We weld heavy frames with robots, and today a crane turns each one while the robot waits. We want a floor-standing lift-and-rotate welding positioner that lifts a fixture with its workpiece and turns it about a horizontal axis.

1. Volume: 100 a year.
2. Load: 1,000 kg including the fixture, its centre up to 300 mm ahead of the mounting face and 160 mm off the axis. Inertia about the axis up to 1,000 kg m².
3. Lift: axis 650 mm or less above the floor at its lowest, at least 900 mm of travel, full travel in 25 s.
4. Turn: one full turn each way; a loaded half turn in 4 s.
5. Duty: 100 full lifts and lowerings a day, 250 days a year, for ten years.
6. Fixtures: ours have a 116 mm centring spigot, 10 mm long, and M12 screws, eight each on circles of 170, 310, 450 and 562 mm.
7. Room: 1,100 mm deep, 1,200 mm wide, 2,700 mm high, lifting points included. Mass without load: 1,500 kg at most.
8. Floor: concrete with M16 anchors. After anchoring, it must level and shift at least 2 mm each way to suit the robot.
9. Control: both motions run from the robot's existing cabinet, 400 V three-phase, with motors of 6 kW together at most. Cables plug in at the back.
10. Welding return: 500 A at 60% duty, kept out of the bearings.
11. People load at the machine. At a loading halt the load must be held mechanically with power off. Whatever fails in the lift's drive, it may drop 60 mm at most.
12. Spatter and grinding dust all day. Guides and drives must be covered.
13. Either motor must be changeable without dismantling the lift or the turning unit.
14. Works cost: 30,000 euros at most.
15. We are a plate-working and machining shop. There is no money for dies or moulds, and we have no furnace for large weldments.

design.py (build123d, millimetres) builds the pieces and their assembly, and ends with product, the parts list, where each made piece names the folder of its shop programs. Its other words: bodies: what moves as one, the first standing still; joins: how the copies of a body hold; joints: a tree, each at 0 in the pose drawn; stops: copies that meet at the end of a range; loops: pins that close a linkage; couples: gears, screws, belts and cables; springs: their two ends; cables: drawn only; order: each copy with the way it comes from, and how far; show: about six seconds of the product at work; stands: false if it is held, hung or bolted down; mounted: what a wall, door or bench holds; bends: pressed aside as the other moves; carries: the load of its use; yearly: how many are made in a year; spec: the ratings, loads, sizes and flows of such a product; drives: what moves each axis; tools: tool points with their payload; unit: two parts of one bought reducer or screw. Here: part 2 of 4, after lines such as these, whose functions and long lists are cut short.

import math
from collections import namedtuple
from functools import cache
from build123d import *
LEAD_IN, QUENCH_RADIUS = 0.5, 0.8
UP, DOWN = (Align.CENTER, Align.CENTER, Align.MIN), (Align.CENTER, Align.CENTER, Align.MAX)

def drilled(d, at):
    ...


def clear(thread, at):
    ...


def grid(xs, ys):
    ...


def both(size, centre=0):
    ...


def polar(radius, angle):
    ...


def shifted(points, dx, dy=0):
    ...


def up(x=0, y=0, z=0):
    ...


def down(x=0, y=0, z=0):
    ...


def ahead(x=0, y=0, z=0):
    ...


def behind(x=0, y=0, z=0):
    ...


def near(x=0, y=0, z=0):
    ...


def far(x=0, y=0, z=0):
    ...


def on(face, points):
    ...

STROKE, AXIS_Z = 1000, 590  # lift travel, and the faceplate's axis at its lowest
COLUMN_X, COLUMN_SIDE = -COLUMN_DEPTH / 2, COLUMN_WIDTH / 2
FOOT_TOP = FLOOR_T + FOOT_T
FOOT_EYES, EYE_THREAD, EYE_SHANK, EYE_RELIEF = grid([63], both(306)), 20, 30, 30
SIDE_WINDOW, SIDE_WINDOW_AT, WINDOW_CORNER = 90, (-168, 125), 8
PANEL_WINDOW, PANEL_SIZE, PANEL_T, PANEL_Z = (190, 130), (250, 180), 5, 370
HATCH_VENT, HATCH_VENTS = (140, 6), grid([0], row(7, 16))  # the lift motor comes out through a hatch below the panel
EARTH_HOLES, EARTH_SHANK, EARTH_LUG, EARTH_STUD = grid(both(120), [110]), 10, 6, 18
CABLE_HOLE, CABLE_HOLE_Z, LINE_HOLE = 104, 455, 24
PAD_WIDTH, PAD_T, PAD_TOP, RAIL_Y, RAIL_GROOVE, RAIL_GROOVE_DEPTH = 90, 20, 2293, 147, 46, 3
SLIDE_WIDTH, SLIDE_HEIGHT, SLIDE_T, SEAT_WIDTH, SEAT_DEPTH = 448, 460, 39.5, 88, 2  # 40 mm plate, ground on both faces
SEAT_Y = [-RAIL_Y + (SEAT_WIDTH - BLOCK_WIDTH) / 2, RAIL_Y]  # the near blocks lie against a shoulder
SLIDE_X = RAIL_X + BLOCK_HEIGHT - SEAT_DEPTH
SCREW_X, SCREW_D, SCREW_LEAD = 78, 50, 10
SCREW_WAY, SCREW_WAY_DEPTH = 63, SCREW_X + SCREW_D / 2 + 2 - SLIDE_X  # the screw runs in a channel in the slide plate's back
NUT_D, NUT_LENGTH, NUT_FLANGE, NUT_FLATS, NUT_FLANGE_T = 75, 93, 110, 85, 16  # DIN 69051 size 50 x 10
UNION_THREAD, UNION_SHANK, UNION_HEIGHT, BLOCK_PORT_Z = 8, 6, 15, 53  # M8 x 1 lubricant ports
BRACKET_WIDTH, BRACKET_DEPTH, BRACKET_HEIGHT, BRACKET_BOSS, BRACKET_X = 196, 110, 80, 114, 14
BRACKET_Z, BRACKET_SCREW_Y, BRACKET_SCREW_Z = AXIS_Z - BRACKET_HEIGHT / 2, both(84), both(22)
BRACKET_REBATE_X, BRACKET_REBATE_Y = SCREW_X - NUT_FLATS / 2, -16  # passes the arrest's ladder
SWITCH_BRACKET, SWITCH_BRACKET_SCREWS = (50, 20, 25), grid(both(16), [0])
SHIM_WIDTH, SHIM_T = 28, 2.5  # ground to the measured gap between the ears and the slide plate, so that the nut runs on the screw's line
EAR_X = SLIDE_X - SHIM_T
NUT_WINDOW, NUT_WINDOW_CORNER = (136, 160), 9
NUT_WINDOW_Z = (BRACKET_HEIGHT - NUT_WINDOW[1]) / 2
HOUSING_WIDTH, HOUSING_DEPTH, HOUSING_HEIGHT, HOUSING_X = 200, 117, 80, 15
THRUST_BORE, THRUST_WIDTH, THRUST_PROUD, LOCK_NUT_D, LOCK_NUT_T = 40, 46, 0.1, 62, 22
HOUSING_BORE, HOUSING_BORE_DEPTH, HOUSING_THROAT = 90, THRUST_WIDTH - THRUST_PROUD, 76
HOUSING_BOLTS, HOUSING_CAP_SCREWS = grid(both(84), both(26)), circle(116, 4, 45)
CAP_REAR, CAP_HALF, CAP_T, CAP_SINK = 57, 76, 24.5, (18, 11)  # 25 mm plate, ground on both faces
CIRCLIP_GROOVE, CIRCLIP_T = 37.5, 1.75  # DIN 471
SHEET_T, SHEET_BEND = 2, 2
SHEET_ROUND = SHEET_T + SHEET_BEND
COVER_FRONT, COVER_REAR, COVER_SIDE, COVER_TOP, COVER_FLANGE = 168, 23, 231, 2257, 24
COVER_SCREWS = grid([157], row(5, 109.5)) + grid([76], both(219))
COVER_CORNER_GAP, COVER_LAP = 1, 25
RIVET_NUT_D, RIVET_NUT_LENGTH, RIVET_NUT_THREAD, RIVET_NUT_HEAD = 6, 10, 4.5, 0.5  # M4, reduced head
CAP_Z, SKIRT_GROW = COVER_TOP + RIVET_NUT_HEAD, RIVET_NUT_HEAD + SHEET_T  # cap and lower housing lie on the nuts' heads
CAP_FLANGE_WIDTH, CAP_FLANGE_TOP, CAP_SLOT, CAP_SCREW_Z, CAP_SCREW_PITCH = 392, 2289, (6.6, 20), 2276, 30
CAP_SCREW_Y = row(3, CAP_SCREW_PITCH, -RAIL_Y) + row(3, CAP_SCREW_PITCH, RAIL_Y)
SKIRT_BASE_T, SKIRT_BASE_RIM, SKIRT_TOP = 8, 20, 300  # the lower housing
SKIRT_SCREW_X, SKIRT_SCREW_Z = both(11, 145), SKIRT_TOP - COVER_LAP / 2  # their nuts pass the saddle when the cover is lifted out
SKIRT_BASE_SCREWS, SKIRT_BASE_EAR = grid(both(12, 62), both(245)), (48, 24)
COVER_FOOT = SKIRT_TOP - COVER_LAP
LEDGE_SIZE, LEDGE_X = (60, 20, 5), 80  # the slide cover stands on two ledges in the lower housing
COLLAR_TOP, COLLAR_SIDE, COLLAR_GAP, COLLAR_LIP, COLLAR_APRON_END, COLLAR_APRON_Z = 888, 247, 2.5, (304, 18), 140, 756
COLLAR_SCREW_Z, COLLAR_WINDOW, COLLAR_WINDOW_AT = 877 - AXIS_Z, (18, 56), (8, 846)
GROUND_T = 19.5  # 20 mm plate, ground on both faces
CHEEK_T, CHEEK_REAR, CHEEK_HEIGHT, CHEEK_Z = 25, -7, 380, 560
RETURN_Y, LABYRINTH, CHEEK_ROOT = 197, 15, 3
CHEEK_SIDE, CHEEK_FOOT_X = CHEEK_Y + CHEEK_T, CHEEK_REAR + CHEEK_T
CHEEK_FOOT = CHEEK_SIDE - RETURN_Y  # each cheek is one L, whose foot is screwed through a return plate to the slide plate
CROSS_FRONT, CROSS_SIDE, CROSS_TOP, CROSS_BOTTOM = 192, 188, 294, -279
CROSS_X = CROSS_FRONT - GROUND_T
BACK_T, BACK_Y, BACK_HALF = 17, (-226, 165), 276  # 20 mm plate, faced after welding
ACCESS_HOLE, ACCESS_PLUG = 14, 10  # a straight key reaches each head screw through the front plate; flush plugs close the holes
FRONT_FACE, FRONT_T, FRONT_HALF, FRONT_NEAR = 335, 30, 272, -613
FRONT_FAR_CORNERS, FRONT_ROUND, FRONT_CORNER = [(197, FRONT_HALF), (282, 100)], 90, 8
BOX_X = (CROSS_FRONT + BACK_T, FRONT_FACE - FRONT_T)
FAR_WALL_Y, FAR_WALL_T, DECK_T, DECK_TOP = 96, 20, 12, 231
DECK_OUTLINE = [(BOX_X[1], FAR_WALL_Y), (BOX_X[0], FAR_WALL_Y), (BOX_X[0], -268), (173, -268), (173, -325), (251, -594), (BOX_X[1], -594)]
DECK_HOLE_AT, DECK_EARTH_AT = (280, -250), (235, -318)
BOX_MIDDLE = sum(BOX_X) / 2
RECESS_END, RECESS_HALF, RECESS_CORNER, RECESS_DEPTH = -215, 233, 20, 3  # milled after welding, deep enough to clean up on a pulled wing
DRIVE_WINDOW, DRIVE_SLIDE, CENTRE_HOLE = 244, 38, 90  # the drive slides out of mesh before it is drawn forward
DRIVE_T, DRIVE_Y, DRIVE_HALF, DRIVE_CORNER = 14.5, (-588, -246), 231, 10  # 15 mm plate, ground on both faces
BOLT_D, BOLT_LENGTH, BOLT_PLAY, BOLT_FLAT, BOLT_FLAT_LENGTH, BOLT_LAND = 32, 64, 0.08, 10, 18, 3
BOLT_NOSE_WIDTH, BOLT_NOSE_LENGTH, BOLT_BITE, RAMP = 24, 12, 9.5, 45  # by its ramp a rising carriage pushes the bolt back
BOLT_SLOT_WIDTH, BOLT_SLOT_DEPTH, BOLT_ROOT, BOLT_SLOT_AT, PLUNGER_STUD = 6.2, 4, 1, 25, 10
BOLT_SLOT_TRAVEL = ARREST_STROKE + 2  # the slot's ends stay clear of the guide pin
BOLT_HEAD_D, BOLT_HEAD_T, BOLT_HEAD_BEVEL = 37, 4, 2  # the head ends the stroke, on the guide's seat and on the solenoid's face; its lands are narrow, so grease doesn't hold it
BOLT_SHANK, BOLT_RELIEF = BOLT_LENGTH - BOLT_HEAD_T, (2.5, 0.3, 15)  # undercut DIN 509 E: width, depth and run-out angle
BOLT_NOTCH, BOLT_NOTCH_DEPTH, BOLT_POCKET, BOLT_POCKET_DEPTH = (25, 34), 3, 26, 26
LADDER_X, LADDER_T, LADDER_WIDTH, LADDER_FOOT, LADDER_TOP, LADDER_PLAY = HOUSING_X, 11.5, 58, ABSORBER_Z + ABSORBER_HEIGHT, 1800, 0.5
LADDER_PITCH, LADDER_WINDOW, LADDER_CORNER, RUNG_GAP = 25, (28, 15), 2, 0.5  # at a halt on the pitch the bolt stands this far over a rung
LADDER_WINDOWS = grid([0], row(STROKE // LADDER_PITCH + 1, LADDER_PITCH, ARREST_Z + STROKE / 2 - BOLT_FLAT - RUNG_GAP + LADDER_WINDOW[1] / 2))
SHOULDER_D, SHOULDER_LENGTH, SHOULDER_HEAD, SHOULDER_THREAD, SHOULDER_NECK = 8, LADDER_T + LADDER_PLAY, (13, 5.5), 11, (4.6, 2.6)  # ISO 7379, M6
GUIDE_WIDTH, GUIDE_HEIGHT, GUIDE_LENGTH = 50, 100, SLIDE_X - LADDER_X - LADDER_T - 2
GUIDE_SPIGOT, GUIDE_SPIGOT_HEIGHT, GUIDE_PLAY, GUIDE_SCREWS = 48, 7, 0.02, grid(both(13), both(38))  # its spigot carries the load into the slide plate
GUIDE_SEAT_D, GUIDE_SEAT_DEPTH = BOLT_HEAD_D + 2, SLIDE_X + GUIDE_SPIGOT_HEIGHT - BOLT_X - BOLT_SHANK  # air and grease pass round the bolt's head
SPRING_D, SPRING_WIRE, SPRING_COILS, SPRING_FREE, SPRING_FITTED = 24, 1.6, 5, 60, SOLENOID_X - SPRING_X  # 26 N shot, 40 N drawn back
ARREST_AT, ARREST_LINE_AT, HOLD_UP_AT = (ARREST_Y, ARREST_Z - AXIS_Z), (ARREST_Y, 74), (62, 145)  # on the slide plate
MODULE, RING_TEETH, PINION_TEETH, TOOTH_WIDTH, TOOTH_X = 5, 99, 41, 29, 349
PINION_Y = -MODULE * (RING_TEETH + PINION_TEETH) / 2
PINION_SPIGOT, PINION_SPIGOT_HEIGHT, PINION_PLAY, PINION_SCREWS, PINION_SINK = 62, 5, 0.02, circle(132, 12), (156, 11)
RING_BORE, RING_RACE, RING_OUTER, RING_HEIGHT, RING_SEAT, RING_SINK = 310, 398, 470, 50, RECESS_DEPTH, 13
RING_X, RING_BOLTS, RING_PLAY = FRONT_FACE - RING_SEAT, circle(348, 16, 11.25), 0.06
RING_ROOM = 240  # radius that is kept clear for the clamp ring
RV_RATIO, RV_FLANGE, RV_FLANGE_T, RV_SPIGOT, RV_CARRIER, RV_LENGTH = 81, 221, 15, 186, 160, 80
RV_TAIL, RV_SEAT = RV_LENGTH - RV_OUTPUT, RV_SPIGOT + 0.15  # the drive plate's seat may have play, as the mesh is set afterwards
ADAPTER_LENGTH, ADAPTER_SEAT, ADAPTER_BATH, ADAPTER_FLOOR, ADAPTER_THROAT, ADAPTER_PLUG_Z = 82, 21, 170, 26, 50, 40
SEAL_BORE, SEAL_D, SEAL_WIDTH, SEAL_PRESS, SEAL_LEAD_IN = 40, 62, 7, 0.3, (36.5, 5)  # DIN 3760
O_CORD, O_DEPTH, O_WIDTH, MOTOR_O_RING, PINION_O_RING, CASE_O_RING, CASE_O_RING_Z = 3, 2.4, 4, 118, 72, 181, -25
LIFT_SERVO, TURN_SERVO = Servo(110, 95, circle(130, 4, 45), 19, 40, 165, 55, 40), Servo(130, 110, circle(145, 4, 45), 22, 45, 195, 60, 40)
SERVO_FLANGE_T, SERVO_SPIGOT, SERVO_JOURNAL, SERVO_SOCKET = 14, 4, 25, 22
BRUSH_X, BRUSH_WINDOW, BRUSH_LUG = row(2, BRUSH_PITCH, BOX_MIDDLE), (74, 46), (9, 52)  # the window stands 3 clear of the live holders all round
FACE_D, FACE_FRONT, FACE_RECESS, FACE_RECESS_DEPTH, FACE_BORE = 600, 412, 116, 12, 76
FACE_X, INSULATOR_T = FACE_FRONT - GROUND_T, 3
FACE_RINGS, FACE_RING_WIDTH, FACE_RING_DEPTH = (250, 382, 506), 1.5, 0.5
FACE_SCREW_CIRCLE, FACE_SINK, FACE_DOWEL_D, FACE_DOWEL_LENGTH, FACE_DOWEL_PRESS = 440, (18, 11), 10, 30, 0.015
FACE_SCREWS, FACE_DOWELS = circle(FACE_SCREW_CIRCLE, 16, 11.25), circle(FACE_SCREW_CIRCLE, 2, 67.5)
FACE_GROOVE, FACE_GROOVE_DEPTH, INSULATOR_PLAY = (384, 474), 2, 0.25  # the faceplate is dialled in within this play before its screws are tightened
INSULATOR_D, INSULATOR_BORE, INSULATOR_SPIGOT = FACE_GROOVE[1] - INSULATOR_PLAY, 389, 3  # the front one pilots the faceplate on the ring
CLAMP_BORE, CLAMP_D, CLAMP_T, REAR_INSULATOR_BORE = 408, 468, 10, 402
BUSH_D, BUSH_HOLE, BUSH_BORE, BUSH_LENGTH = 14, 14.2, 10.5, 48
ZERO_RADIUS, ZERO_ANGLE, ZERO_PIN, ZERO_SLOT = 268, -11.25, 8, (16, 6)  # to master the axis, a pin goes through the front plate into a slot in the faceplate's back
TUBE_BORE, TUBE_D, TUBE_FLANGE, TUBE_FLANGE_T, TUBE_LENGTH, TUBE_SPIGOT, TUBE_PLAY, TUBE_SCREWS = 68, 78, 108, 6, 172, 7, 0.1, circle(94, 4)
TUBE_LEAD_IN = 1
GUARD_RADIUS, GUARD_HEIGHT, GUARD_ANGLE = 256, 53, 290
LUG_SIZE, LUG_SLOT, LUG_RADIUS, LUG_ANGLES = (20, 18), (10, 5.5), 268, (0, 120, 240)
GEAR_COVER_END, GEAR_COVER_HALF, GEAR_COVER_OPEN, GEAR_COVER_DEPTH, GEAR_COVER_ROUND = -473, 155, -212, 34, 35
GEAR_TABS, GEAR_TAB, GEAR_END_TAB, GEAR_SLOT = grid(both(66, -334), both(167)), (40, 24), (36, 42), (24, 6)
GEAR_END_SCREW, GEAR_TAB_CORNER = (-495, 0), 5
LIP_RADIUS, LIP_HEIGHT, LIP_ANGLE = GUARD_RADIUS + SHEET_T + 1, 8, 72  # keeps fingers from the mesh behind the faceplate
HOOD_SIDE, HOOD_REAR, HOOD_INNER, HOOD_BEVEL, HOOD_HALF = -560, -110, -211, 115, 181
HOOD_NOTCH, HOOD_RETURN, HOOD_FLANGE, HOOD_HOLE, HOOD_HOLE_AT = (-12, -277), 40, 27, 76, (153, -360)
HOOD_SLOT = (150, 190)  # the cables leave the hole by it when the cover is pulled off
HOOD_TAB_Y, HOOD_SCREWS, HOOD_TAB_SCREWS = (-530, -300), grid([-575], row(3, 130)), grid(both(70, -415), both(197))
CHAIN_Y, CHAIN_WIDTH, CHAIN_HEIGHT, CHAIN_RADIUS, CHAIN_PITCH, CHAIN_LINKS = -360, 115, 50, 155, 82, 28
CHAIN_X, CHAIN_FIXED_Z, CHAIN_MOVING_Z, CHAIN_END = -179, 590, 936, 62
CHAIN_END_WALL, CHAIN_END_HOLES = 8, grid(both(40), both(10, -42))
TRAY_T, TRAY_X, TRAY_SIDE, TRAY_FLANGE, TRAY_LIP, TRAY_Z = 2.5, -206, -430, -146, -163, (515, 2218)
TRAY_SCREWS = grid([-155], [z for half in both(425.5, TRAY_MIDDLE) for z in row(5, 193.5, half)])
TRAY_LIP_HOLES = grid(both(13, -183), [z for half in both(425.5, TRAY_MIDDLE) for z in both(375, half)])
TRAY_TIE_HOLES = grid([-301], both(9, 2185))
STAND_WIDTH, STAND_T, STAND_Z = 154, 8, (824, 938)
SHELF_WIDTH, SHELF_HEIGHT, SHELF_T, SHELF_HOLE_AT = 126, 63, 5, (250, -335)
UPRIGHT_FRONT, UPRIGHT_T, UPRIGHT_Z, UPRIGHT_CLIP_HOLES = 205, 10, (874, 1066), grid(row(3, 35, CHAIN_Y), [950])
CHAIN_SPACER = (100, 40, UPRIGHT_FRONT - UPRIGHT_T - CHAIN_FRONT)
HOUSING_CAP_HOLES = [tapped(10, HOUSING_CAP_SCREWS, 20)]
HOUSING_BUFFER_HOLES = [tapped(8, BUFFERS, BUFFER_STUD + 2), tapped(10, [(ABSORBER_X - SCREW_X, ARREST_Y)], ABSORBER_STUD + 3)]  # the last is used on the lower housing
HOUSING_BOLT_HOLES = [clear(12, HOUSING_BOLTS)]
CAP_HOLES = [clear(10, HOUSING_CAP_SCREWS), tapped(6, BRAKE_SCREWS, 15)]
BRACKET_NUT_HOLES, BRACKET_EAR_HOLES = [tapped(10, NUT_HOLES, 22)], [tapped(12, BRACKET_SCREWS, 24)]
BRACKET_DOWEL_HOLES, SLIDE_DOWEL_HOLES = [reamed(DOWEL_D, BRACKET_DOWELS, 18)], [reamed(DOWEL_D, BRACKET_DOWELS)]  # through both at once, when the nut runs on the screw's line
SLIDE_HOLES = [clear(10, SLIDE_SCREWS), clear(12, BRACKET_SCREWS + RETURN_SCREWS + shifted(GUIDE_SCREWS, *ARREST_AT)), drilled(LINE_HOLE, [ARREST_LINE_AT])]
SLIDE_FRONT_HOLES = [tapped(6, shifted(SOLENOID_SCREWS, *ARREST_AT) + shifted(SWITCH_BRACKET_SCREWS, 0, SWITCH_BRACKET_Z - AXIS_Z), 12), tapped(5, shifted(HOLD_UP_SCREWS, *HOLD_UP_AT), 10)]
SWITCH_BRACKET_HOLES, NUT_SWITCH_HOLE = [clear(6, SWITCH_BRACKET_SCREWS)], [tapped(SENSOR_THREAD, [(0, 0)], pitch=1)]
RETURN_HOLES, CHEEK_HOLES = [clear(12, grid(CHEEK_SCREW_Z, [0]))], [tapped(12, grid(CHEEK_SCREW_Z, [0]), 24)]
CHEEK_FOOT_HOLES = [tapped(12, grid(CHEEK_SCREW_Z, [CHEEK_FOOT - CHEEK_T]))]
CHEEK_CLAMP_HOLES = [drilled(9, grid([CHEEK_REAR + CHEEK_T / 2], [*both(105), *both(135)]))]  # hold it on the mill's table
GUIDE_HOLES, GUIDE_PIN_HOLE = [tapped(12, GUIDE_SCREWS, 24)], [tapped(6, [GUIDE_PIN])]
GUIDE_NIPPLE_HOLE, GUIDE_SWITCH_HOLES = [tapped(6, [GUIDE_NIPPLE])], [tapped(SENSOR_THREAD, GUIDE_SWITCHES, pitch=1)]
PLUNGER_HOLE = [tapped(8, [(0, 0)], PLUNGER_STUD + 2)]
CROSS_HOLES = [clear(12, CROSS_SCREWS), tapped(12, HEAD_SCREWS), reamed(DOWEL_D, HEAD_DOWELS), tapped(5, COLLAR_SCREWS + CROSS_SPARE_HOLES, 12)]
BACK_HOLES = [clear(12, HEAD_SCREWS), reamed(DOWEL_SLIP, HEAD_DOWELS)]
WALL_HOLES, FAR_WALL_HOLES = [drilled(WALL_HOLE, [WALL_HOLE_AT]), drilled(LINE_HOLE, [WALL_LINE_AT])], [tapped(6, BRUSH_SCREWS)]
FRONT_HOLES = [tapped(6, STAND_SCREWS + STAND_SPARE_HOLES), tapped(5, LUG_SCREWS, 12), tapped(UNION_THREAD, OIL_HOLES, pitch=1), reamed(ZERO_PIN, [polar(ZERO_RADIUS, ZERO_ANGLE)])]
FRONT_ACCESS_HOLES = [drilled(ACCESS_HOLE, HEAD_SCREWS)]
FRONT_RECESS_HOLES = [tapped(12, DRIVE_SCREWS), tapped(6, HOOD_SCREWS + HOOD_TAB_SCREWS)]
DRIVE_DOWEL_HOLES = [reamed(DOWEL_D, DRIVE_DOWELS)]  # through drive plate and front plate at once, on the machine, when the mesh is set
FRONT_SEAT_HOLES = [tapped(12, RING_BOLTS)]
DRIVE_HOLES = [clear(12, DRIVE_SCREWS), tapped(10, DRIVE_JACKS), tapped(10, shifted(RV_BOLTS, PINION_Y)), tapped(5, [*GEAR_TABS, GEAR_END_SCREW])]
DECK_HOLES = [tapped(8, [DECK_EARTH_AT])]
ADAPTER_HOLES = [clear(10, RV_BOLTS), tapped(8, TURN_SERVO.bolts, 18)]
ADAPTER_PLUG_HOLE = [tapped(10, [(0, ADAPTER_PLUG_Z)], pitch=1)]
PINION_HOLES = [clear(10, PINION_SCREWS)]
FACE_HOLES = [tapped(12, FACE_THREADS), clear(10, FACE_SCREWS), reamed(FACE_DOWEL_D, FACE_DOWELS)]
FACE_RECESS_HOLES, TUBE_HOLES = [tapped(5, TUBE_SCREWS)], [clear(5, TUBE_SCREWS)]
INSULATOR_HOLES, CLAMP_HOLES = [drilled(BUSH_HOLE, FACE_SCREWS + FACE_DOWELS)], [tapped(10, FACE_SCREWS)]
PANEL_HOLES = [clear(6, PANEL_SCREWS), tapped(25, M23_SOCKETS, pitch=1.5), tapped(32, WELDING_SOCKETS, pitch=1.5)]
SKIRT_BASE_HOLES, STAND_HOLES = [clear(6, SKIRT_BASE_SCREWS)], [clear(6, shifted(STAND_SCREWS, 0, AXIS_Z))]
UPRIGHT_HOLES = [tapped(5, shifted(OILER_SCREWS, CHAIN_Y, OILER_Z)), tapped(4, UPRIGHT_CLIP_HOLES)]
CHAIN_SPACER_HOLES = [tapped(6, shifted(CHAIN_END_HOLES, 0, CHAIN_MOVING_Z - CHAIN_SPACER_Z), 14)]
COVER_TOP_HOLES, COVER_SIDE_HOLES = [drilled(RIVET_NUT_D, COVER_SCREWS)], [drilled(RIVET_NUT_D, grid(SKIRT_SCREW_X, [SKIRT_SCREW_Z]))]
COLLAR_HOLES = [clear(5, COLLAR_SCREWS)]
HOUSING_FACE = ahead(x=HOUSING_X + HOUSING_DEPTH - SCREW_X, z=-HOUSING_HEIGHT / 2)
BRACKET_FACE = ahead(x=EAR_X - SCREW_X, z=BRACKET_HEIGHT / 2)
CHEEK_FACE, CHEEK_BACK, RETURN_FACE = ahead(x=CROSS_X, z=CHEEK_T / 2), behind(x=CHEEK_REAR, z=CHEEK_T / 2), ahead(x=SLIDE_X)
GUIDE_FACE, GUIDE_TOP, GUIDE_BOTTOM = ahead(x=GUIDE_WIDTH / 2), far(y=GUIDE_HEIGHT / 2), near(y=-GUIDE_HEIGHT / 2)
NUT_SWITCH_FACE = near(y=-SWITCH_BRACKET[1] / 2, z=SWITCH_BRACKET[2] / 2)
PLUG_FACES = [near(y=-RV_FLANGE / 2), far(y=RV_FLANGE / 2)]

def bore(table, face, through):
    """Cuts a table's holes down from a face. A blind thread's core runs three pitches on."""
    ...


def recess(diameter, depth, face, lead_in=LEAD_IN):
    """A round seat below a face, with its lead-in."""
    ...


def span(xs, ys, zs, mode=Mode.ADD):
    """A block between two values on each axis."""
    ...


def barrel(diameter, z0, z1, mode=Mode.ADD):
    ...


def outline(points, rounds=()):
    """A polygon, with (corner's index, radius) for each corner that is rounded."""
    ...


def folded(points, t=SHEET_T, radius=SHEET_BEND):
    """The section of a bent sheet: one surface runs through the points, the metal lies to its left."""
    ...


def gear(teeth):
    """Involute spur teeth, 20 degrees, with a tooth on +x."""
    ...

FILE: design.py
def make_motor_hatch():
    with BuildPart() as hatch:
        with BuildSketch():
            RectangleRounded(*PANEL_SIZE, WINDOW_CORNER)
            with Locations(*HATCH_VENTS):
                SlotOverall(*HATCH_VENT, mode=Mode.SUBTRACT)
        extrude(amount=PANEL_T)
        bore(PANEL_HOLES[:1], up(z=PANEL_T), PANEL_T)
    return hatch.part


# ---------------------------------------------------------------- lift


@cache
def make_bearing_housing():
    with BuildPart() as housing:
        span((HOUSING_X - SCREW_X, HOUSING_X + HOUSING_DEPTH - SCREW_X), both(HOUSING_WIDTH / 2), (-HOUSING_HEIGHT, 0))
        recess(HOUSING_BORE, HOUSING_BORE_DEPTH, up())  # H7
        recess(HOUSING_THROAT, HOUSING_HEIGHT, up(), 0)
        bore(HOUSING_CAP_HOLES, up(), HOUSING_HEIGHT)
        bore(HOUSING_BUFFER_HOLES, down(z=-HOUSING_HEIGHT), HOUSING_HEIGHT)
        bore(HOUSING_BOLT_HOLES, HOUSING_FACE, HOUSING_DEPTH)
    return housing.part


def make_bearing_cap():
    """Clamps the thrust bearing, houses the lock nut and carries the screw's brake."""
    with BuildPart() as cap:
        with BuildSketch():
            with Locations(((CAP_HALF - CAP_REAR) / 2, 0)):
                RectangleRounded(CAP_HALF + CAP_REAR, 2 * CAP_HALF, WINDOW_CORNER)
            Circle(HOUSING_THROAT / 2, mode=Mode.SUBTRACT)
        extrude(amount=CAP_T)
        bore(CAP_HOLES, up(z=CAP_T), CAP_T)
        bore([drilled(CAP_SINK[0], HOUSING_CAP_SCREWS)], up(z=CAP_T), CAP_SINK[1])
    return cap.part


def make_nut_bracket():
    rear, front = BRACKET_X - SCREW_X, BRACKET_X + BRACKET_DEPTH - SCREW_X
    with BuildPart() as bracket:
        span((rear, EAR_X - SCREW_X), both(BRACKET_WIDTH / 2), (0, BRACKET_HEIGHT))
        span((rear, front), both(BRACKET_BOSS / 2), (0, BRACKET_HEIGHT))  # the boss bears under the slide plate's window
        span((rear, BRACKET_REBATE_X - SCREW_X), (-BRACKET_WIDTH / 2, BRACKET_REBATE_Y), (0, BRACKET_HEIGHT), Mode.SUBTRACT)
        recess(NUT_D, BRACKET_HEIGHT, down())  # H7
        bore(BRACKET_NUT_HOLES, down(), BRACKET_HEIGHT)
        bore(BRACKET_EAR_HOLES + BRACKET_DOWEL_HOLES, BRACKET_FACE, BRACKET_DEPTH)
    return bracket.part


@cache
def make_nut_shim():
    with BuildPart() as shim:
        Box(SHIM_WIDTH, BRACKET_HEIGHT, SHIM_T, align=UP)
        bore([clear(12, grid([0], [*BRACKET_SCREW_Z, 0]))], up(z=SHIM_T), SHIM_T)
    return shim.part


def make_nut_switch_bracket():
    with BuildPart() as bracket:
        Box(*SWITCH_BRACKET, align=UP)
        bore(SWITCH_BRACKET_HOLES, up(z=SWITCH_BRACKET[2]), SWITCH_BRACKET[2])
        bore(NUT_SWITCH_HOLE, NUT_SWITCH_FACE, SWITCH_BRACKET[1])
    return bracket.part


def make_slide_plate():
    with BuildPart() as plate:
        with BuildSketch():
            RectangleRounded(SLIDE_WIDTH, SLIDE_HEIGHT, 5)
            with Locations((0, NUT_WINDOW_Z)):
                RectangleRounded(*NUT_WINDOW, NUT_WINDOW_CORNER, mode=Mode.SUBTRACT)
        extrude(amount=SLIDE_T)
        with Locations(*grid(SEAT_Y, [0])):
            Box(SEAT_WIDTH, SLIDE_HEIGHT, SEAT_DEPTH, align=UP, mode=Mode.SUBTRACT)
        Box(SCREW_WAY, SLIDE_HEIGHT, SCREW_WAY_DEPTH, align=UP, mode=Mode.SUBTRACT)
        recess(GUIDE_SPIGOT, SLIDE_T, down(*ARREST_AT))  # H8
        bore(SLIDE_HOLES + SLIDE_FRONT_HOLES + SLIDE_DOWEL_HOLES, up(z=SLIDE_T), SLIDE_T)
    return plate.part


@cache
def make_return_plate():
    with BuildPart() as plate:
        span((CHEEK_FOOT_X, SLIDE_X), both(CHEEK_HEIGHT / 2), both(CHEEK_T / 2))
        bore(RETURN_HOLES, RETURN_FACE, SLIDE_X - CHEEK_FOOT_X)
    return plate.part


@cache
def make_cheek():
    """z = 0 is its outer face."""
    corners = [(CHEEK_REAR, 0), (CROSS_X, 0), (CROSS_X, CHEEK_T), (CHEEK_FOOT_X, CHEEK_T), (CHEEK_FOOT_X, CHEEK_FOOT), (CHEEK_REAR, CHEEK_FOOT)]
    with BuildPart() as cheek:
        extrude(near() * outline(corners, [(3, CHEEK_ROOT)]), CHEEK_HEIGHT / 2, both=True)
        bore(CHEEK_HOLES, CHEEK_FACE, CHEEK_T)
        bore(CHEEK_FOOT_HOLES, CHEEK_BACK, CHEEK_T)
        bore(CHEEK_CLAMP_HOLES, up(z=CHEEK_FOOT), CHEEK_FOOT)
    return cheek.part


def make_cross_plate():
    with BuildPart() as plate:
        with BuildSketch() as shape:
            with Locations((0, (CROSS_TOP + CROSS_BOTTOM) / 2)):
                Rectangle(2 * CROSS_SIDE, CROSS_TOP - CROSS_BOTTOM)
            with Locations((0, CHEEK_Z - AXIS_Z)):
                Rectangle(2 * CHEEK_SIDE, CHEEK_HEIGHT)
            fillet(shape.vertices(), 5)
        extrude(amount=GROUND_T)
        bore(CROSS_HOLES, up(z=GROUND_T), GROUND_T)
    return plate.part


def make_arrest_ladder():
    with BuildPart() as ladder:
        with BuildSketch():
            with Locations((0, (LADDER_FOOT + LADDER_TOP) / 2)):
                RectangleRounded(LADDER_WIDTH, LADDER_TOP - LADDER_FOOT, LADDER_CORNER)
            with Locations(*LADDER_WINDOWS):
                RectangleRounded(*LADDER_WINDOW, LADDER_CORNER, mode=Mode.SUBTRACT)
        extrude(amount=LADDER_T)
    return ladder.part


def make_arrest_guide():
    """z = 0 lies on the slide plate's back."""
    with BuildPart() as guide:
        Box(GUIDE_WIDTH, GUIDE_HEIGHT, GUIDE_LENGTH, align=DOWN)
        barrel(GUIDE_SPIGOT - GUIDE_PLAY, 0, GUIDE_SPIGOT_HEIGHT)
        chamfer(guide.faces().sort_by(Axis.Z)[-1].edges(), LEAD_IN)
        recess(GUIDE_SEAT_D, GUIDE_SEAT_DEPTH, up(z=GUIDE_SPIGOT_HEIGHT))
        recess(BOLT_D, GUIDE_LENGTH, up(z=GUIDE_SPIGOT_HEIGHT - GUIDE_SEAT_DEPTH))  # H7
        bore(GUIDE_HOLES, up(), GUIDE_LENGTH)
        bore(GUIDE_PIN_HOLE, GUIDE_FACE, GUIDE_WIDTH / 2)
        bore(GUIDE_NIPPLE_HOLE, GUIDE_TOP, GUIDE_HEIGHT / 2)
        bore(GUIDE_SWITCH_HOLES, GUIDE_BOTTOM, GUIDE_HEIGHT / 2)
    return guide.part


def make_arrest_bolt():
    radius, floor = (BOLT_D - BOLT_PLAY) / 2, BOLT_LENGTH - BOLT_POCKET_DEPTH
    (width, depth, run_out), rim = BOLT_RELIEF, BOLT_HEAD_D / 2
    relief = [(radius, BOLT_SHANK - width), (radius - depth, BOLT_SHANK - width + depth / math.tan(math.radians(run_out))), (radius - depth, BOLT_SHANK)]
    with BuildPart() as bolt:
        revolve(near() * outline([(0, 0), (radius, 0), *relief, (rim, BOLT_SHANK), (rim, BOLT_LENGTH), (0, BOLT_LENGTH)], [(4, QUENCH_RADIUS)]), Axis.Z)
        for k, size in enumerate((LEAD_IN, LEAD_IN, BOLT_HEAD_BEVEL)):  # nose, and both edges of the head
            chamfer(bolt.faces().filter_by(Axis.Z).sort_by(Axis.Z)[k].outer_wire().edges(), size)
        barrel(BOLT_POCKET, floor, BOLT_LENGTH, Mode.SUBTRACT)  # holds the spring
        fillet(bolt.faces().filter_by(Axis.Z).sort_by(Axis.Z)[1].edges(), QUENCH_RADIUS)
        with BuildSketch(Plane(ahead(x=radius, z=BOLT_SLOT_AT))):  # the guide pin keeps the ramp on top
            SlotCenterToCenter(BOLT_SLOT_TRAVEL, BOLT_SLOT_WIDTH, rotation=90)
        extrude(amount=-BOLT_SLOT_DEPTH, mode=Mode.SUBTRACT)
        fillet(bolt.faces().filter_by(Axis.X)[0].edges(), BOLT_ROOT / 2)
        foot, cheek, notch_floor = BOLT_LAND - BOLT_FLAT, BOLT_NOSE_WIDTH / 2, BOLT_NOTCH_DEPTH - BOLT_D / 2
        ramp = outline([(foot, 0), (BOLT_D, 0), (BOLT_D, (BOLT_D - foot) * math.tan(math.radians(RAMP)))])
        flat = outline([(-BOLT_FLAT, 0), (-BOLT_FLAT, BOLT_FLAT_LENGTH), (-BOLT_D, BOLT_FLAT_LENGTH), (-BOLT_D, 0)], [(1, BOLT_ROOT)])  # bears on a rung
        notch = outline([*grid([notch_floor], BOLT_NOTCH), *grid([-BOLT_D], BOLT_NOTCH[::-1])], [(0, BOLT_ROOT), (1, BOLT_ROOT)])
        for cut in (ramp, flat, notch):
            extrude(ahead() * cut, BOLT_D, both=True, mode=Mode.SUBTRACT)
        side = outline([(cheek, 0), (cheek, BOLT_NOSE_LENGTH), (BOLT_D, BOLT_NOSE_LENGTH), (BOLT_D, 0)], [(1, BOLT_ROOT)])
        for face in (near(), far()):
            extrude(face * side, BOLT_D, both=True, mode=Mode.SUBTRACT)
        bore(PLUNGER_HOLE, up(z=floor), floor)
    return bolt.part

def make_arrest_spring():
    return ring(SPRING_D - 2 * SPRING_WIRE, SPRING_D, SPRING_FITTED)


# ---------------------------------------------------------------- covers of the slide


def channel(grow):
    """The slide cover's section, grown outward."""
    side, front = COVER_SIDE + grow, COVER_FRONT + grow
    return folded([(COVER_REAR, -side), (front, -side), (front, side), (COVER_REAR, side)])


def make_slide_cover():
    knee, side = COVER_TOP - SHEET_ROUND, COVER_SIDE - SHEET_ROUND - COVER_CORNER_GAP
    with BuildPart() as cover:
        extrude(up(z=COVER_FOOT) * channel(0), knee - COVER_CORNER_GAP - COVER_FOOT)
        start = knee - 2 * COVER_CORNER_GAP
        lip = folded([(COVER_FRONT, start), (COVER_FRONT, COVER_TOP), (COVER_FRONT - COVER_FLANGE, COVER_TOP)])
        extrude(near() * lip, side, both=True)
        lip = folded([(COVER_SIDE, start), (COVER_SIDE, COVER_TOP), (COVER_SIDE - COVER_FLANGE, COVER_TOP)])
        length = COVER_FRONT - COVER_FLANGE - SHEET_T - COVER_REAR
        extrude(ahead(x=COVER_REAR) * lip, length)
        extrude(behind(x=COVER_REAR) * lip, -length)
        bore(COVER_TOP_HOLES, up(z=COVER_TOP), SHEET_T)
        bore(COVER_SIDE_HOLES, near(y=-COVER_SIDE), 2 * COVER_SIDE)
    return cover.part


def make_cover_cap():
    top, rear = CAP_Z + SHEET_T, PAD_T + SHEET_ROUND + SHEET_T
    with BuildPart() as cap:
        with BuildSketch(Plane.XY.offset(CAP_Z)):
            with Locations(((rear + COVER_FRONT) / 2, 0)):
                RectangleRounded(COVER_FRONT - rear, 2 * COVER_SIDE, SHEET_ROUND)
        extrude(amount=SHEET_T)
        extrude(near() * folded([(PAD_T, CAP_FLANGE_TOP), (PAD_T, CAP_Z), (rear, CAP_Z)]), CAP_FLANGE_WIDTH / 2, both=True)
        with BuildSketch(Plane(ahead(x=PAD_T))):
            with Locations(*grid(CAP_SCREW_Y, [CAP_SCREW_Z])):
                SlotOverall(CAP_SLOT[1], CAP_SLOT[0], rotation=90)
        extrude(amount=SHEET_T, mode=Mode.SUBTRACT)
        bore([clear(4, COVER_SCREWS)], up(z=top), SHEET_T)
    return cap.part


def make_lower_housing():
    foot, side = FOOT_TOP + SKIRT_BASE_T, COVER_SIDE + SKIRT_GROW
    with BuildPart() as housing:
        extrude(up(z=foot) * channel(SKIRT_GROW), SKIRT_TOP - foot)
        bore([clear(4, grid(SKIRT_SCREW_X, [SKIRT_SCREW_Z]))], near(y=-side), 2 * side)
    return housing.part


def make_housing_base():
    front, side = COVER_FRONT + SKIRT_GROW, COVER_SIDE + SKIRT_GROW
    inner_x, inner_y = front - SKIRT_BASE_RIM, side - SKIRT_BASE_RIM
    corners = [(COVER_REAR, -side), (front, -side), (front, side), (COVER_REAR, side), (COVER_REAR, inner_y), (inner_x, inner_y), (inner_x, -inner_y), (COVER_REAR, -inner_y)]
    ear_x = sum(x for x, _ in SKIRT_BASE_SCREWS) / len(SKIRT_BASE_SCREWS)
    with BuildPart() as base:
        with BuildSketch():
            add(outline(corners, [(k, SHEET_ROUND) for k in (1, 2, 5, 6)]))
            with Locations(*grid([ear_x], both(side))):
                RectangleRounded(SKIRT_BASE_EAR[0], 2 * SKIRT_BASE_EAR[1] - 8, 5)
        extrude(amount=SKIRT_BASE_T)
        bore(SKIRT_BASE_HOLES, up(z=SKIRT_BASE_T), SKIRT_BASE_T)
    return base.part


@cache
def make_cover_ledge():
    with BuildPart() as ledge:
        Box(*LEDGE_SIZE, align=(Align.CENTER, Align.MAX, Align.MIN))
    return ledge.part


def make_collar():
    """Rides on the cross plate round the slide cover, and keeps spatter out of the labyrinth."""
    front, side = CROSS_FRONT + SHEET_T, COLLAR_SIDE - SHEET_ROUND - 1
    lip_bottom = COLLAR_TOP - COLLAR_LIP[1]
    with BuildPart() as collar:
        span((CHEEK_REAR, front - SHEET_ROUND - 1), both(side), (COLLAR_TOP - SHEET_T, COLLAR_TOP))
        extrude(near() * folded([(front, lip_bottom), (front, COLLAR_TOP), (COVER_FRONT, COLLAR_TOP)]), COLLAR_LIP[0] / 2, both=True)
        aprons = folded([(COLLAR_SIDE, COLLAR_APRON_Z), (COLLAR_SIDE, COLLAR_TOP), (-COLLAR_SIDE, COLLAR_TOP), (-COLLAR_SIDE, COLLAR_APRON_Z)])
        extrude(ahead(x=CHEEK_REAR) * aprons, COLLAR_APRON_END - CHEEK_REAR)
        span((CHEEK_REAR, COVER_FRONT + COLLAR_GAP), both(COVER_SIDE + COLLAR_GAP), (COLLAR_TOP - SHEET_T, COLLAR_TOP), Mode.SUBTRACT)
        with BuildSketch(Plane(near(y=-COLLAR_SIDE))):  # way for the oil lines
            with Locations(COLLAR_WINDOW_AT):
                SlotOverall(COLLAR_WINDOW[1], COLLAR_WINDOW[0], rotation=90)
        extrude(amount=-SHEET_T, mode=Mode.SUBTRACT)
        bore(COLLAR_HOLES, ahead(x=front, z=AXIS_Z), SHEET_T)
    return collar.part


# ---------------------------------------------------------------- head


def make_back_plate():
    with BuildPart() as plate:
        with BuildSketch():
            with Locations((sum(BACK_Y) / 2, 0)):
                RectangleRounded(BACK_Y[1] - BACK_Y[0], 2 * BACK_HALF, FRONT_CORNER)
        extrude(amount=BACK_T)
        bore(BACK_HOLES, up(z=BACK_T), BACK_T)
    return plate.part


def make_front_plate():
    upper = [*FRONT_FAR_CORNERS[::-1], (FRONT_NEAR, FRONT_HALF)]
    corners = upper + [(y, -z) for y, z in upper[::-1]]
    floor = FRONT_T - RECESS_DEPTH
    with BuildPart() as plate:
        extrude(outline(corners, [(k, FRONT_CORNER if k in (2, 3) else FRONT_ROUND) for k in range(6)]), FRONT_T)
        barrel(CENTRE_HOLE, 0, FRONT_T, Mode.SUBTRACT)
        with BuildSketch():
            with Locations((PINION_Y - DRIVE_SLIDE / 2, 0)):
                SlotCenterToCenter(DRIVE_SLIDE, DRIVE_WINDOW)
        extrude(amount=FRONT_T, mode=Mode.SUBTRACT)
        with BuildSketch(Plane.XY.offset(floor)):  # the drive plate's seat, open at the near edge
            with Locations((FRONT_NEAR, 0)):
                RectangleRounded(2 * (RECESS_END - FRONT_NEAR), 2 * RECESS_HALF, RECESS_CORNER)
        extrude(amount=FRONT_T, mode=Mode.SUBTRACT)
        with BuildSketch(Plane.XY.offset(FRONT_T)):  # the slewing ring's seat, whose inner edge centres it
            Circle(RING_ROOM)
            Circle((RING_BORE - RING_PLAY) / 2, mode=Mode.SUBTRACT)
        extrude(amount=-RING_SEAT, mode=Mode.SUBTRACT)
        bore(FRONT_HOLES + FRONT_ACCESS_HOLES, up(z=FRONT_T), FRONT_T)
        bore(FRONT_RECESS_HOLES + DRIVE_DOWEL_HOLES, up(z=floor), floor)
        bore(FRONT_SEAT_HOLES, up(z=FRONT_T - RING_SEAT), FRONT_T - RING_SEAT)
    return plate.part


@cache
def make_deck():
    with BuildPart() as deck:
        extrude(outline(DECK_OUTLINE), DECK_T)
        with Locations(DECK_HOLE_AT):
            barrel(LINE_HOLE, 0, DECK_T, Mode.SUBTRACT)
        bore(DECK_HOLES, up(z=DECK_T), DECK_T)
    return deck.part


def make_far_wall():
    with BuildPart() as wall:
        span(BOX_X, both(FRONT_HALF), (0, FAR_WALL_T))
        with BuildSketch():
            with Locations((BOX_MIDDLE, 0)):
                RectangleRounded(*BRUSH_WINDOW, 3)
        extrude(amount=FAR_WALL_T, mode=Mode.SUBTRACT)
        bore(WALL_HOLES + FAR_WALL_HOLES, up(z=FAR_WALL_T), FAR_WALL_T)
    return wall.part


def make_near_wall():
    with BuildPart() as wall:
        span(BOX_X, both(DECK_TOP - DECK_T), (0, DECK_T))
        bore(WALL_HOLES, up(z=DECK_T), DECK_T)
    return wall.part


def make_drive_plate():
    with BuildPart() as plate:
        with BuildSketch():
            with Locations((sum(DRIVE_Y) / 2, 0)):
                RectangleRounded(DRIVE_Y[1] - DRIVE_Y[0], 2 * DRIVE_HALF, DRIVE_CORNER)
            with Locations((PINION_Y, 0)):  # a tongue holds the reducer's screws and closes the gear cover's back
                RectangleRounded(2 * (RECESS_END - 2 - PINION_Y), 2 * GEAR_COVER_HALF, 3)
            Circle(RING_ROOM, mode=Mode.SUBTRACT)
        extrude(amount=DRIVE_T)
        recess(RV_SEAT, DRIVE_T, down(x=PINION_Y))
        bore(DRIVE_HOLES + DRIVE_DOWEL_HOLES, up(z=DRIVE_T), DRIVE_T)
    return plate.part


def make_motor_adapter():
    """Closes the reducer's grease bath; z = 0 is the motor's face."""
    with BuildPart() as adapter:
        barrel(RV_FLANGE, 0, ADAPTER_LENGTH)
        chamfer(adapter.edges().filter_by(GeomType.CIRCLE), 1)
        recess(RV_SPIGOT, ADAPTER_SEAT, up(z=ADAPTER_LENGTH), 1)  # H7
        barrel(ADAPTER_BATH, ADAPTER_FLOOR, ADAPTER_LENGTH, Mode.SUBTRACT)
        barrel(ADAPTER_THROAT, 0, ADAPTER_FLOOR, Mode.SUBTRACT)
        recess(TURN_SERVO.spigot, SERVO_SPIGOT + 1, down())  # H7
        recess(SEAL_D, SEAL_WIDTH + 1, down(z=SERVO_SPIGOT + 1))  # H8
        add(ring(MOTOR_O_RING + O_CORD - O_WIDTH, MOTOR_O_RING + O_CORD + O_WIDTH, O_DEPTH), mode=Mode.SUBTRACT)
        bore(ADAPTER_HOLES, down(), ADAPTER_LENGTH)
        for face in PLUG_FACES:  # grease inlet and outlet
            bore(ADAPTER_PLUG_HOLE, face, (RV_FLANGE - ADAPTER_BATH) / 2 + 1)
    return adapter.part


def make_pinion():
    with BuildPart() as pinion:
        extrude(gear(PINION_TEETH), TOOTH_WIDTH)
        barrel(PINION_SPIGOT - PINION_PLAY, -PINION_SPIGOT_HEIGHT, 0)
        chamfer(pinion.faces().sort_by(Axis.Z)[0].edges(), LEAD_IN)
        bore(PINION_HOLES, up(z=TOOTH_WIDTH), TOOTH_WIDTH)
        recess(*PINION_SINK, up(z=TOOTH_WIDTH))  # room for the screws' heads
        rims = pinion.edges().filter_by(GeomType.CIRCLE)
        roots = ((PINION_SINK[0], TOOTH_WIDTH - PINION_SINK[1]), (PINION_SPIGOT - PINION_PLAY, 0))
        fillet([rims.sort_by_distance((0, d / 2, z))[0] for d, z in roots], QUENCH_RADIUS)
    return pinion.part


def make_faceplate():
    face = up(z=GROUND_T)
    with BuildPart() as plate:
        barrel(FACE_D, 0, GROUND_T)
        chamfer(plate.faces().sort_by(Axis.Z)[-1].edges(), LEAD_IN)
        recess(FACE_RECESS, FACE_RECESS_DEPTH, face)  # H7, centres the fixture
        recess(FACE_BORE, GROUND_T, face, 0)
        with BuildSketch(Plane(face)):  # setting rings
            for diameter in FACE_RINGS[::-1]:
                Circle((diameter + FACE_RING_WIDTH) / 2)
                Circle((diameter - FACE_RING_WIDTH) / 2, mode=Mode.SUBTRACT)
        extrude(amount=-FACE_RING_DEPTH, mode=Mode.SUBTRACT)
        add(ring(*FACE_GROOVE, FACE_GROOVE_DEPTH), mode=Mode.SUBTRACT)
        with BuildSketch():
            with Locations(polar(ZERO_RADIUS, ZERO_ANGLE)):
                SlotOverall(ZERO_SLOT[0], ZERO_PIN, rotation=ZERO_ANGLE)
        extrude(amount=ZERO_SLOT[1], mode=Mode.SUBTRACT)
        bore(FACE_HOLES, face, GROUND_T)
        bore(FACE_RECESS_HOLES, up(z=GROUND_T - FACE_RECESS_DEPTH), GROUND_T - FACE_RECESS_DEPTH)
        with Locations(*on(face, FACE_SCREWS)):
            Cylinder(FACE_SINK[0] / 2, FACE_SINK[1], align=DOWN, mode=Mode.SUBTRACT)
    return plate.part


def make_insulator():
    """Its spigot enters the slewing ring's bore, and its rim the faceplate's groove."""
    top = INSULATOR_T + FACE_GROOVE_DEPTH
    with BuildPart() as insulator:
        barrel(INSULATOR_D, 0, top)
        barrel(RING_RACE + 1 - RING_PLAY, -INSULATOR_SPIGOT, 0)
        chamfer(insulator.faces().sort_by(Axis.Z)[0].edges(), LEAD_IN)
        barrel(INSULATOR_BORE, -INSULATOR_SPIGOT, top, Mode.SUBTRACT)
        bore(INSULATOR_HOLES, up(z=top), top)
    return insulator.part


def make_rear_insulator():
    with BuildPart() as insulator:
        add(ring(REAR_INSULATOR_BORE, INSULATOR_D, INSULATOR_T))
        bore(INSULATOR_HOLES, up(z=INSULATOR_T), INSULATOR_T)
    return insulator.part


def make_clamp_ring():
    with BuildPart() as clamp:
        add(ring(CLAMP_BORE, CLAMP_D, CLAMP_T))
        bore(CLAMP_HOLES, up(z=CLAMP_T), CLAMP_T)
    return clamp.part


@cache
def make_insulating_bush():
    return ring(BUSH_BORE, BUSH_D, BUSH_LENGTH)


def make_centre_tube():
    with BuildPart() as tube:
        barrel(TUBE_FLANGE, -TUBE_FLANGE_T, 0)
        barrel(TUBE_D, -TUBE_LENGTH, 0)
        barrel(FACE_BORE - TUBE_PLAY, 0, TUBE_SPIGOT)
        chamfer(tube.faces().sort_by(Axis.Z)[-1].edges(), LEAD_IN)
        chamfer(tube.faces().sort_by(Axis.Z)[0].edges(), TUBE_LEAD_IN)
        barrel(TUBE_BORE, -TUBE_LENGTH, TUBE_SPIGOT, Mode.SUBTRACT)
        bore(TUBE_HOLES, up(), TUBE_FLANGE_T)
    return tube.part


# ---------------------------------------------------------------- covers of the head


def rolled_strip(radius, height, angle):
    with BuildPart() as strip:
        with BuildSketch(Plane(Rot(0, 0, -angle / 2) * near())):
            with Locations((radius, 0)):
                Rectangle(SHEET_T, height, align=Align.MIN)
        revolve(axis=Axis.Z, revolution_arc=angle)
    return strip.part


def make_ring_guard():
    return rolled_strip(GUARD_RADIUS, GUARD_HEIGHT, GUARD_ANGLE)


def make_gear_cover_lip():
    return rolled_strip(LIP_RADIUS, LIP_HEIGHT, LIP_ANGLE)


@cache
def make_guard_lug():
    with BuildPart() as lug:
        with BuildSketch():
            with Locations((LUG_RADIUS - 5, 0)):
                RectangleRounded(LUG_SIZE[0] + 10, LUG_SIZE[1], 4)
            Circle(GUARD_RADIUS + SHEET_T, mode=Mode.SUBTRACT)
            with Locations((LUG_RADIUS, 0)):
                SlotOverall(*LUG_SLOT, mode=Mode.SUBTRACT)
        extrude(amount=SHEET_T)
    return lug.part


def gear_cover_corners():
    return [(GEAR_COVER_OPEN, GEAR_COVER_HALF), (GEAR_COVER_END, GEAR_COVER_HALF), (GEAR_COVER_END, -GEAR_COVER_HALF), (GEAR_COVER_OPEN, -GEAR_COVER_HALF)]


def make_gear_cover_wall():
    tabs = [(Location((y, math.copysign(GEAR_COVER_HALF, z)), (0, 0, math.copysign(90, z))), GEAR_TAB) for y, z in GEAR_TABS]
    tabs.append((Location((GEAR_COVER_END, 0), (0, 0, 180)), GEAR_END_TAB))
    with BuildPart() as wall:
        extrude(folded(gear_cover_corners(), SHEET_T, GEAR_COVER_ROUND - SHEET_T), GEAR_COVER_DEPTH)
        for place, (width, length) in tabs:
            with Locations(place):  # relief on both sides of the tab's bend
                span((-SHEET_T, 0), both(width / 2 + SHEET_T), (0, SHEET_ROUND + 1), Mode.SUBTRACT)
            extrude(place * near() * folded([(-SHEET_T, SHEET_ROUND + 2), (-SHEET_T, 0), (length, 0)]), width / 2, both=True)
            corners = [(place * up(length, side, SHEET_T / 2)).position for side in both(width / 2)]
            fillet([wall.edges().sort_by_distance(corner)[0] for corner in corners], GEAR_TAB_CORNER)
        with BuildSketch():
            with Locations(*GEAR_TABS, GEAR_END_SCREW):
                SlotOverall(*GEAR_SLOT)
        extrude(amount=SHEET_T, mode=Mode.SUBTRACT)
    return wall.part


def make_gear_cover_face():
    with BuildPart() as face:
        with BuildSketch():
            add(outline(gear_cover_corners(), [(1, GEAR_COVER_ROUND), (2, GEAR_COVER_ROUND)]))
            Circle(LIP_RADIUS, mode=Mode.SUBTRACT)
        extrude(amount=SHEET_T)
    return face.part


def hood_corners():
    return [(HOOD_REAR, HOOD_INNER), (HOOD_REAR, HOOD_SIDE + HOOD_BEVEL), (HOOD_REAR + HOOD_BEVEL, HOOD_SIDE)]


def make_motor_cover_wall():
    front = BOX_X[1] - SHEET_T
    corners = [(HOOD_REAR + HOOD_RETURN, HOOD_INNER), *hood_corners(), (front, HOOD_SIDE), (front, HOOD_SIDE - HOOD_FLANGE)]
    with BuildPart() as wall:
        extrude(folded(corners), HOOD_HALF, both=True)
        bore([clear(6, HOOD_SCREWS)], ahead(x=BOX_X[1]), SHEET_T)
    return wall.part


def make_motor_cover_top():
    edge, top = BOX_X[1] - SHEET_ROUND - SHEET_T, HOOD_HALF + SHEET_T
    corners = [*hood_corners(), (edge, HOOD_SIDE), (edge, HOOD_NOTCH[1]), HOOD_NOTCH, (HOOD_NOTCH[0], HOOD_INNER)]
    with BuildPart() as lid:
        extrude(up(z=HOOD_HALF) * outline(corners, [(k, SHEET_ROUND) for k in range(3)]), SHEET_T)
        tab = folded([(edge, HOOD_HALF), (BOX_X[1], HOOD_HALF), (BOX_X[1], HOOD_HALF + HOOD_FLANGE)])
        extrude(near(y=HOOD_TAB_Y[1]) * tab, HOOD_TAB_Y[1] - HOOD_TAB_Y[0])
        bore([drilled(HOOD_HOLE, [HOOD_HOLE_AT])], up(z=top), SHEET_T)
        span(HOOD_SLOT, (HOOD_HOLE_AT[1], HOOD_NOTCH[1]), (HOOD_HALF, top), Mode.SUBTRACT)
        bore([clear(6, HOOD_TAB_SCREWS)], ahead(x=BOX_X[1]), SHEET_T)
    return lid.part


def make_motor_cover_bottom():
    return mirror(make_motor_cover_top(), Plane.XY)  # its hole lets cooling air in


# ---------------------------------------------------------------- chain tray and bracket


def make_chain_tray():
    corners = [(TRAY_FLANGE, -COLUMN_SIDE), (TRAY_X - TRAY_T, -COLUMN_SIDE), (TRAY_X - TRAY_T, TRAY_SIDE), (TRAY_LIP, TRAY_SIDE)]
    with BuildPart() as tray:
        extrude(up(z=TRAY_Z[0]) * folded(corners, TRAY_T, TRAY_T), TRAY_Z[1] - TRAY_Z[0])
        bore([clear(6, TRAY_SCREWS)], near(y=-COLUMN_SIDE - TRAY_T), TRAY_T)
        bore([clear(4, TRAY_LIP_HOLES)], near(y=TRAY_SIDE), TRAY_T)
        bore([clear(6, shifted(CHAIN_END_HOLES, CHAIN_Y, CHAIN_FIXED_Z)), clear(4, TRAY_TIE_HOLES)], ahead(x=TRAY_X), TRAY_T)
    return tray.part


def make_bracket_foot():
    with BuildPart() as foot:
        with BuildSketch():
            with Locations((CHAIN_Y, sum(STAND_Z) / 2)):
                RectangleRounded(STAND_WIDTH, STAND_Z[1] - STAND_Z[0], 4)
        extrude(amount=STAND_T)
        bore(STAND_HOLES, up(z=STAND_T), STAND_T)
    return foot.part


def make_bracket_shelf():
    left, right = both(SHELF_WIDTH / 2, CHAIN_Y)
    with BuildPart() as shelf:
        extrude(ahead(x=UPRIGHT_FRONT) * folded([(left, SHELF_HEIGHT), (left, 0), (right, 0), (right, SHELF_HEIGHT)], SHELF_T, SHELF_T), FRONT_FACE - UPRIGHT_FRONT)
        bore([drilled(LINE_HOLE, [SHELF_HOLE_AT])], up(z=SHELF_T), SHELF_T)  # for the oil lines
    return shelf.part


def make_bracket_upright():
    with BuildPart() as upright:
        with BuildSketch():
            with Locations((CHAIN_Y, sum(UPRIGHT_Z) / 2)):
                RectangleRounded(STAND_WIDTH, UPRIGHT_Z[1] - UPRIGHT_Z[0], 4)
        extrude(amount=UPRIGHT_T)
        bore(UPRIGHT_HOLES, up(z=UPRIGHT_T), UPRIGHT_T)
    return upright.part


def make_bracket_spacer():
    with BuildPart() as spacer:
        Box(*CHAIN_SPACER, align=DOWN)
        bore(CHAIN_SPACER_HOLES, up(), CHAIN_SPACER[2])
    return spacer.part


# ---------------------------------------------------------------- bought: standard parts

CAP_HEAD = {4: (7, 3), 5: (8.5, 4), 6: (10, 5), 8: (13, 6), 10: (16, 8), 12: (18, 10), 16: (24, 14)}  # ISO 4762: head, key
BUTTON_HEAD = {4: (7.6, 2.5), 5: (9.5, 3), 6: (10.5, 4), 10: (17.5, 6)}  # ISO 7380: head, key
WASHER = {6: (6.4, 12, 1.6), 12: (13, 24, 2.5), 16: (17, 35, 5)}  # ISO 7089; the M16 is a heavy one


@cache
def ring(inside, outside, height):
    with BuildPart() as part:
        barrel(outside, 0, height)
        barrel(inside, 0, height, Mode.SUBTRACT)
    return part.part


def key_socket(key, top, depth):
    with Locations((0, 0, top - depth)):
        add(hexagon(key, depth), mode=Mode.SUBTRACT)


@cache
def hexagon(flats, height):
    with BuildPart() as prism:
        with BuildSketch():
            RegularPolygon(flats / 2, 6, major_radius=False)
        extrude(amount=height)
    return prism.part


@cache
def make_screw(standard, d, length):
    shank = [(0, -length), (d / 2 - 0.5, -length), (d / 2, 0.5 - length), (d / 2, 0)]
    if standard == "ISO4762":
        head, key = CAP_HEAD[d]
        top, crown = d, [(head / 2, 0), (head / 2, 0.9 * d), (0.44 * head, d)]
    elif standard == "ISO7380":
        head, key = BUTTON_HEAD[d]
        top, crown = 0.55 * d, [(head / 2, 0), (head / 2, 0.08 * d), (0.45 * head, 0.22 * d), (0.35 * head, 0.42 * d), (0.22 * head, 0.55 * d)]
    else:
        top, key, crown = 0, d / 2, []
    with BuildPart() as screw:
        revolve(near() * outline([*shank, *crown, (0, top)]), Axis.Z)
        key_socket(key, top, 0.55 * top or 0.6 * d)
    return screw.part


@cache
def make_shoulder_screw():
    (head, height), (neck, neck_length) = SHOULDER_HEAD, SHOULDER_NECK
    with BuildPart() as screw:
        barrel(6, -SHOULDER_THREAD, -neck_length)
        barrel(neck, -neck_length, 0)
        barrel(SHOULDER_D, 0, SHOULDER_LENGTH)
        barrel(head, SHOULDER_LENGTH, SHOULDER_LENGTH + height)
        ends = screw.faces().sort_by(Axis.Z)
        chamfer(ends[0].edges() + ends[-1].edges(), LEAD_IN)
        key_socket(4, SHOULDER_LENGTH + height, 3.3)
    return screw.part


@cache
def make_nut():
    with BuildPart() as nut:  # ISO 7040 M6
        add(hexagon(10, 5.2))
        Cone(5, 4, 7, align=UP)
        barrel(6, 0, 7, Mode.SUBTRACT)
    return nut.part


@cache
def make_rivet_nut():
    with BuildPart() as nut:  # as it is before its neck folds behind the sheet
        barrel(RIVET_NUT_D + 0.9, 0, RIVET_NUT_HEAD)
        barrel(RIVET_NUT_D, -RIVET_NUT_LENGTH, 0)
        chamfer(nut.faces().sort_by(Axis.Z)[0].edges(), 0.4)
        barrel(4, -RIVET_NUT_LENGTH, 0, Mode.SUBTRACT)
        barrel(4.7, RIVET_NUT_THREAD - RIVET_NUT_LENGTH, RIVET_NUT_HEAD, Mode.SUBTRACT)
    return nut.part


@cache
def make_earth_stud():
    with BuildPart() as stud:
        barrel(8, -EARTH_SHANK, EARTH_STUD)
        add(hexagon(13, EARTH_STUD - 4))  # collar and nut
        barrel(16, EARTH_LUG - 1, EARTH_LUG + 1)
    return stud.part


@cache
def make_union(height=UNION_HEIGHT, tip=9):
    with BuildPart() as union:
        barrel(UNION_THREAD, -UNION_SHANK, 0)
        add(hexagon(10, 5))
        barrel(tip, 0, height)
        barrel(3, -UNION_SHANK, height, Mode.SUBTRACT)
    return union.part


def make_grease_nipple():
    with BuildPart() as nipple:  # DIN 71412 A
        barrel(6, -5.5, 0)
        add(hexagon(7, 3))
        barrel(4.5, 0, 7)
        with Locations((0, 0, 7.5)):
            Sphere(3.25)
    return nipple.part


@cache
def make_access_plug():
    with BuildPart() as plug:
        barrel(ACCESS_HOLE + 0.9, -ACCESS_PLUG, 0)  # squeezed in its hole
        chamfer(plug.faces().sort_by(Axis.Z)[0].edges(), 1)
        barrel(ACCESS_HOLE - 4, -ACCESS_PLUG, -2, Mode.SUBTRACT)
    return plug.part


def make_nozzle():
    return make_union(TOOTH_X - FRONT_FACE - 2, 5)


@cache
def make_dowel(d, length, thread):
    with BuildPart() as dowel:
        barrel(d, -length, 0)
        chamfer(dowel.edges().filter_by(GeomType.CIRCLE), LEAD_IN)
        if thread:
            barrel(thread, -2 * thread, 0, Mode.SUBTRACT)
    return dowel.part


@cache
def make_eye_bolt():
    outer, inner, collar, neck, centre = 78, 43, 42, 16, 44
    with BuildPart() as bolt:
        barrel(EYE_THREAD, -EYE_SHANK, 0)
        chamfer(bolt.faces().sort_by(Axis.Z)[0].edges(), 1.5)
        Cone(collar / 2, collar / 2 - 2, neck, align=UP)
        with Locations(near(z=centre)):
            Torus((outer + inner) / 4, (outer - inner) / 4)
    return bolt.part


@cache
def make_key(size):
    with BuildPart() as key:
        with BuildSketch():
            SlotOverall(size[2], size[0], rotation=90)
        extrude(amount=size[1])
    return key.part

def key_place(size, shaft, z):
    return ahead(x=shaft / 2 - size[3], z=z)


def hub_bore(size, shaft, z0, z1):
    barrel(shaft + 0.02, z0, z1, Mode.SUBTRACT)
    span((0, shaft / 2 + size[1] - size[3] + 0.3), both(size[0] / 2), (z0, z1), Mode.SUBTRACT)


def make_o_ring(inside):
    with BuildPart() as seal:
        Torus((inside + O_CORD) / 2, O_CORD / 2)
    return seal.part


def make_shaft_seal():
    with BuildPart() as seal:
        add(ring(SEAL_BORE - 0.4, SEAL_D + SEAL_PRESS, SEAL_WIDTH))
        with Locations((0, 0, 2)):
            add(ring(SEAL_BORE + 5, SEAL_D - 4, SEAL_WIDTH), mode=Mode.SUBTRACT)
    return seal.part


def make_circlip():
    with BuildPart() as clip:
        with BuildSketch():
            with Locations((0, 0.8)):
                Circle(CIRCLIP_GROOVE / 2 + 3.1)
            with Locations(*grid(both(5), [-CIRCLIP_GROOVE / 2 - 1.5])):
                Rectangle(5, 7)
            Circle(CIRCLIP_GROOVE / 2, mode=Mode.SUBTRACT)
            Rectangle(5, CIRCLIP_GROOVE, align=(Align.CENTER, Align.MAX), mode=Mode.SUBTRACT)
        extrude(amount=CIRCLIP_T)
    return clip.part


def make_lock_nut():
    with BuildPart() as nut:
        add(ring(THRUST_BORE, LOCK_NUT_D, LOCK_NUT_T))
        with PolarLocations(LOCK_NUT_D / 2, 4):
            Box(5, 6, LOCK_NUT_T, align=UP, mode=Mode.SUBTRACT)
    return nut.part


@cache
def make_inner_ring(inside, width):
    middle, ball = (inside + HOUSING_BORE) / 4, 0.15 * (HOUSING_BORE - inside)
    with BuildPart() as inner:
        add(ring(inside, 2 * middle - 1.2 * ball, width))
        with Locations((0, 0, width / 2)):
            Torus(middle, ball)
    return inner.part
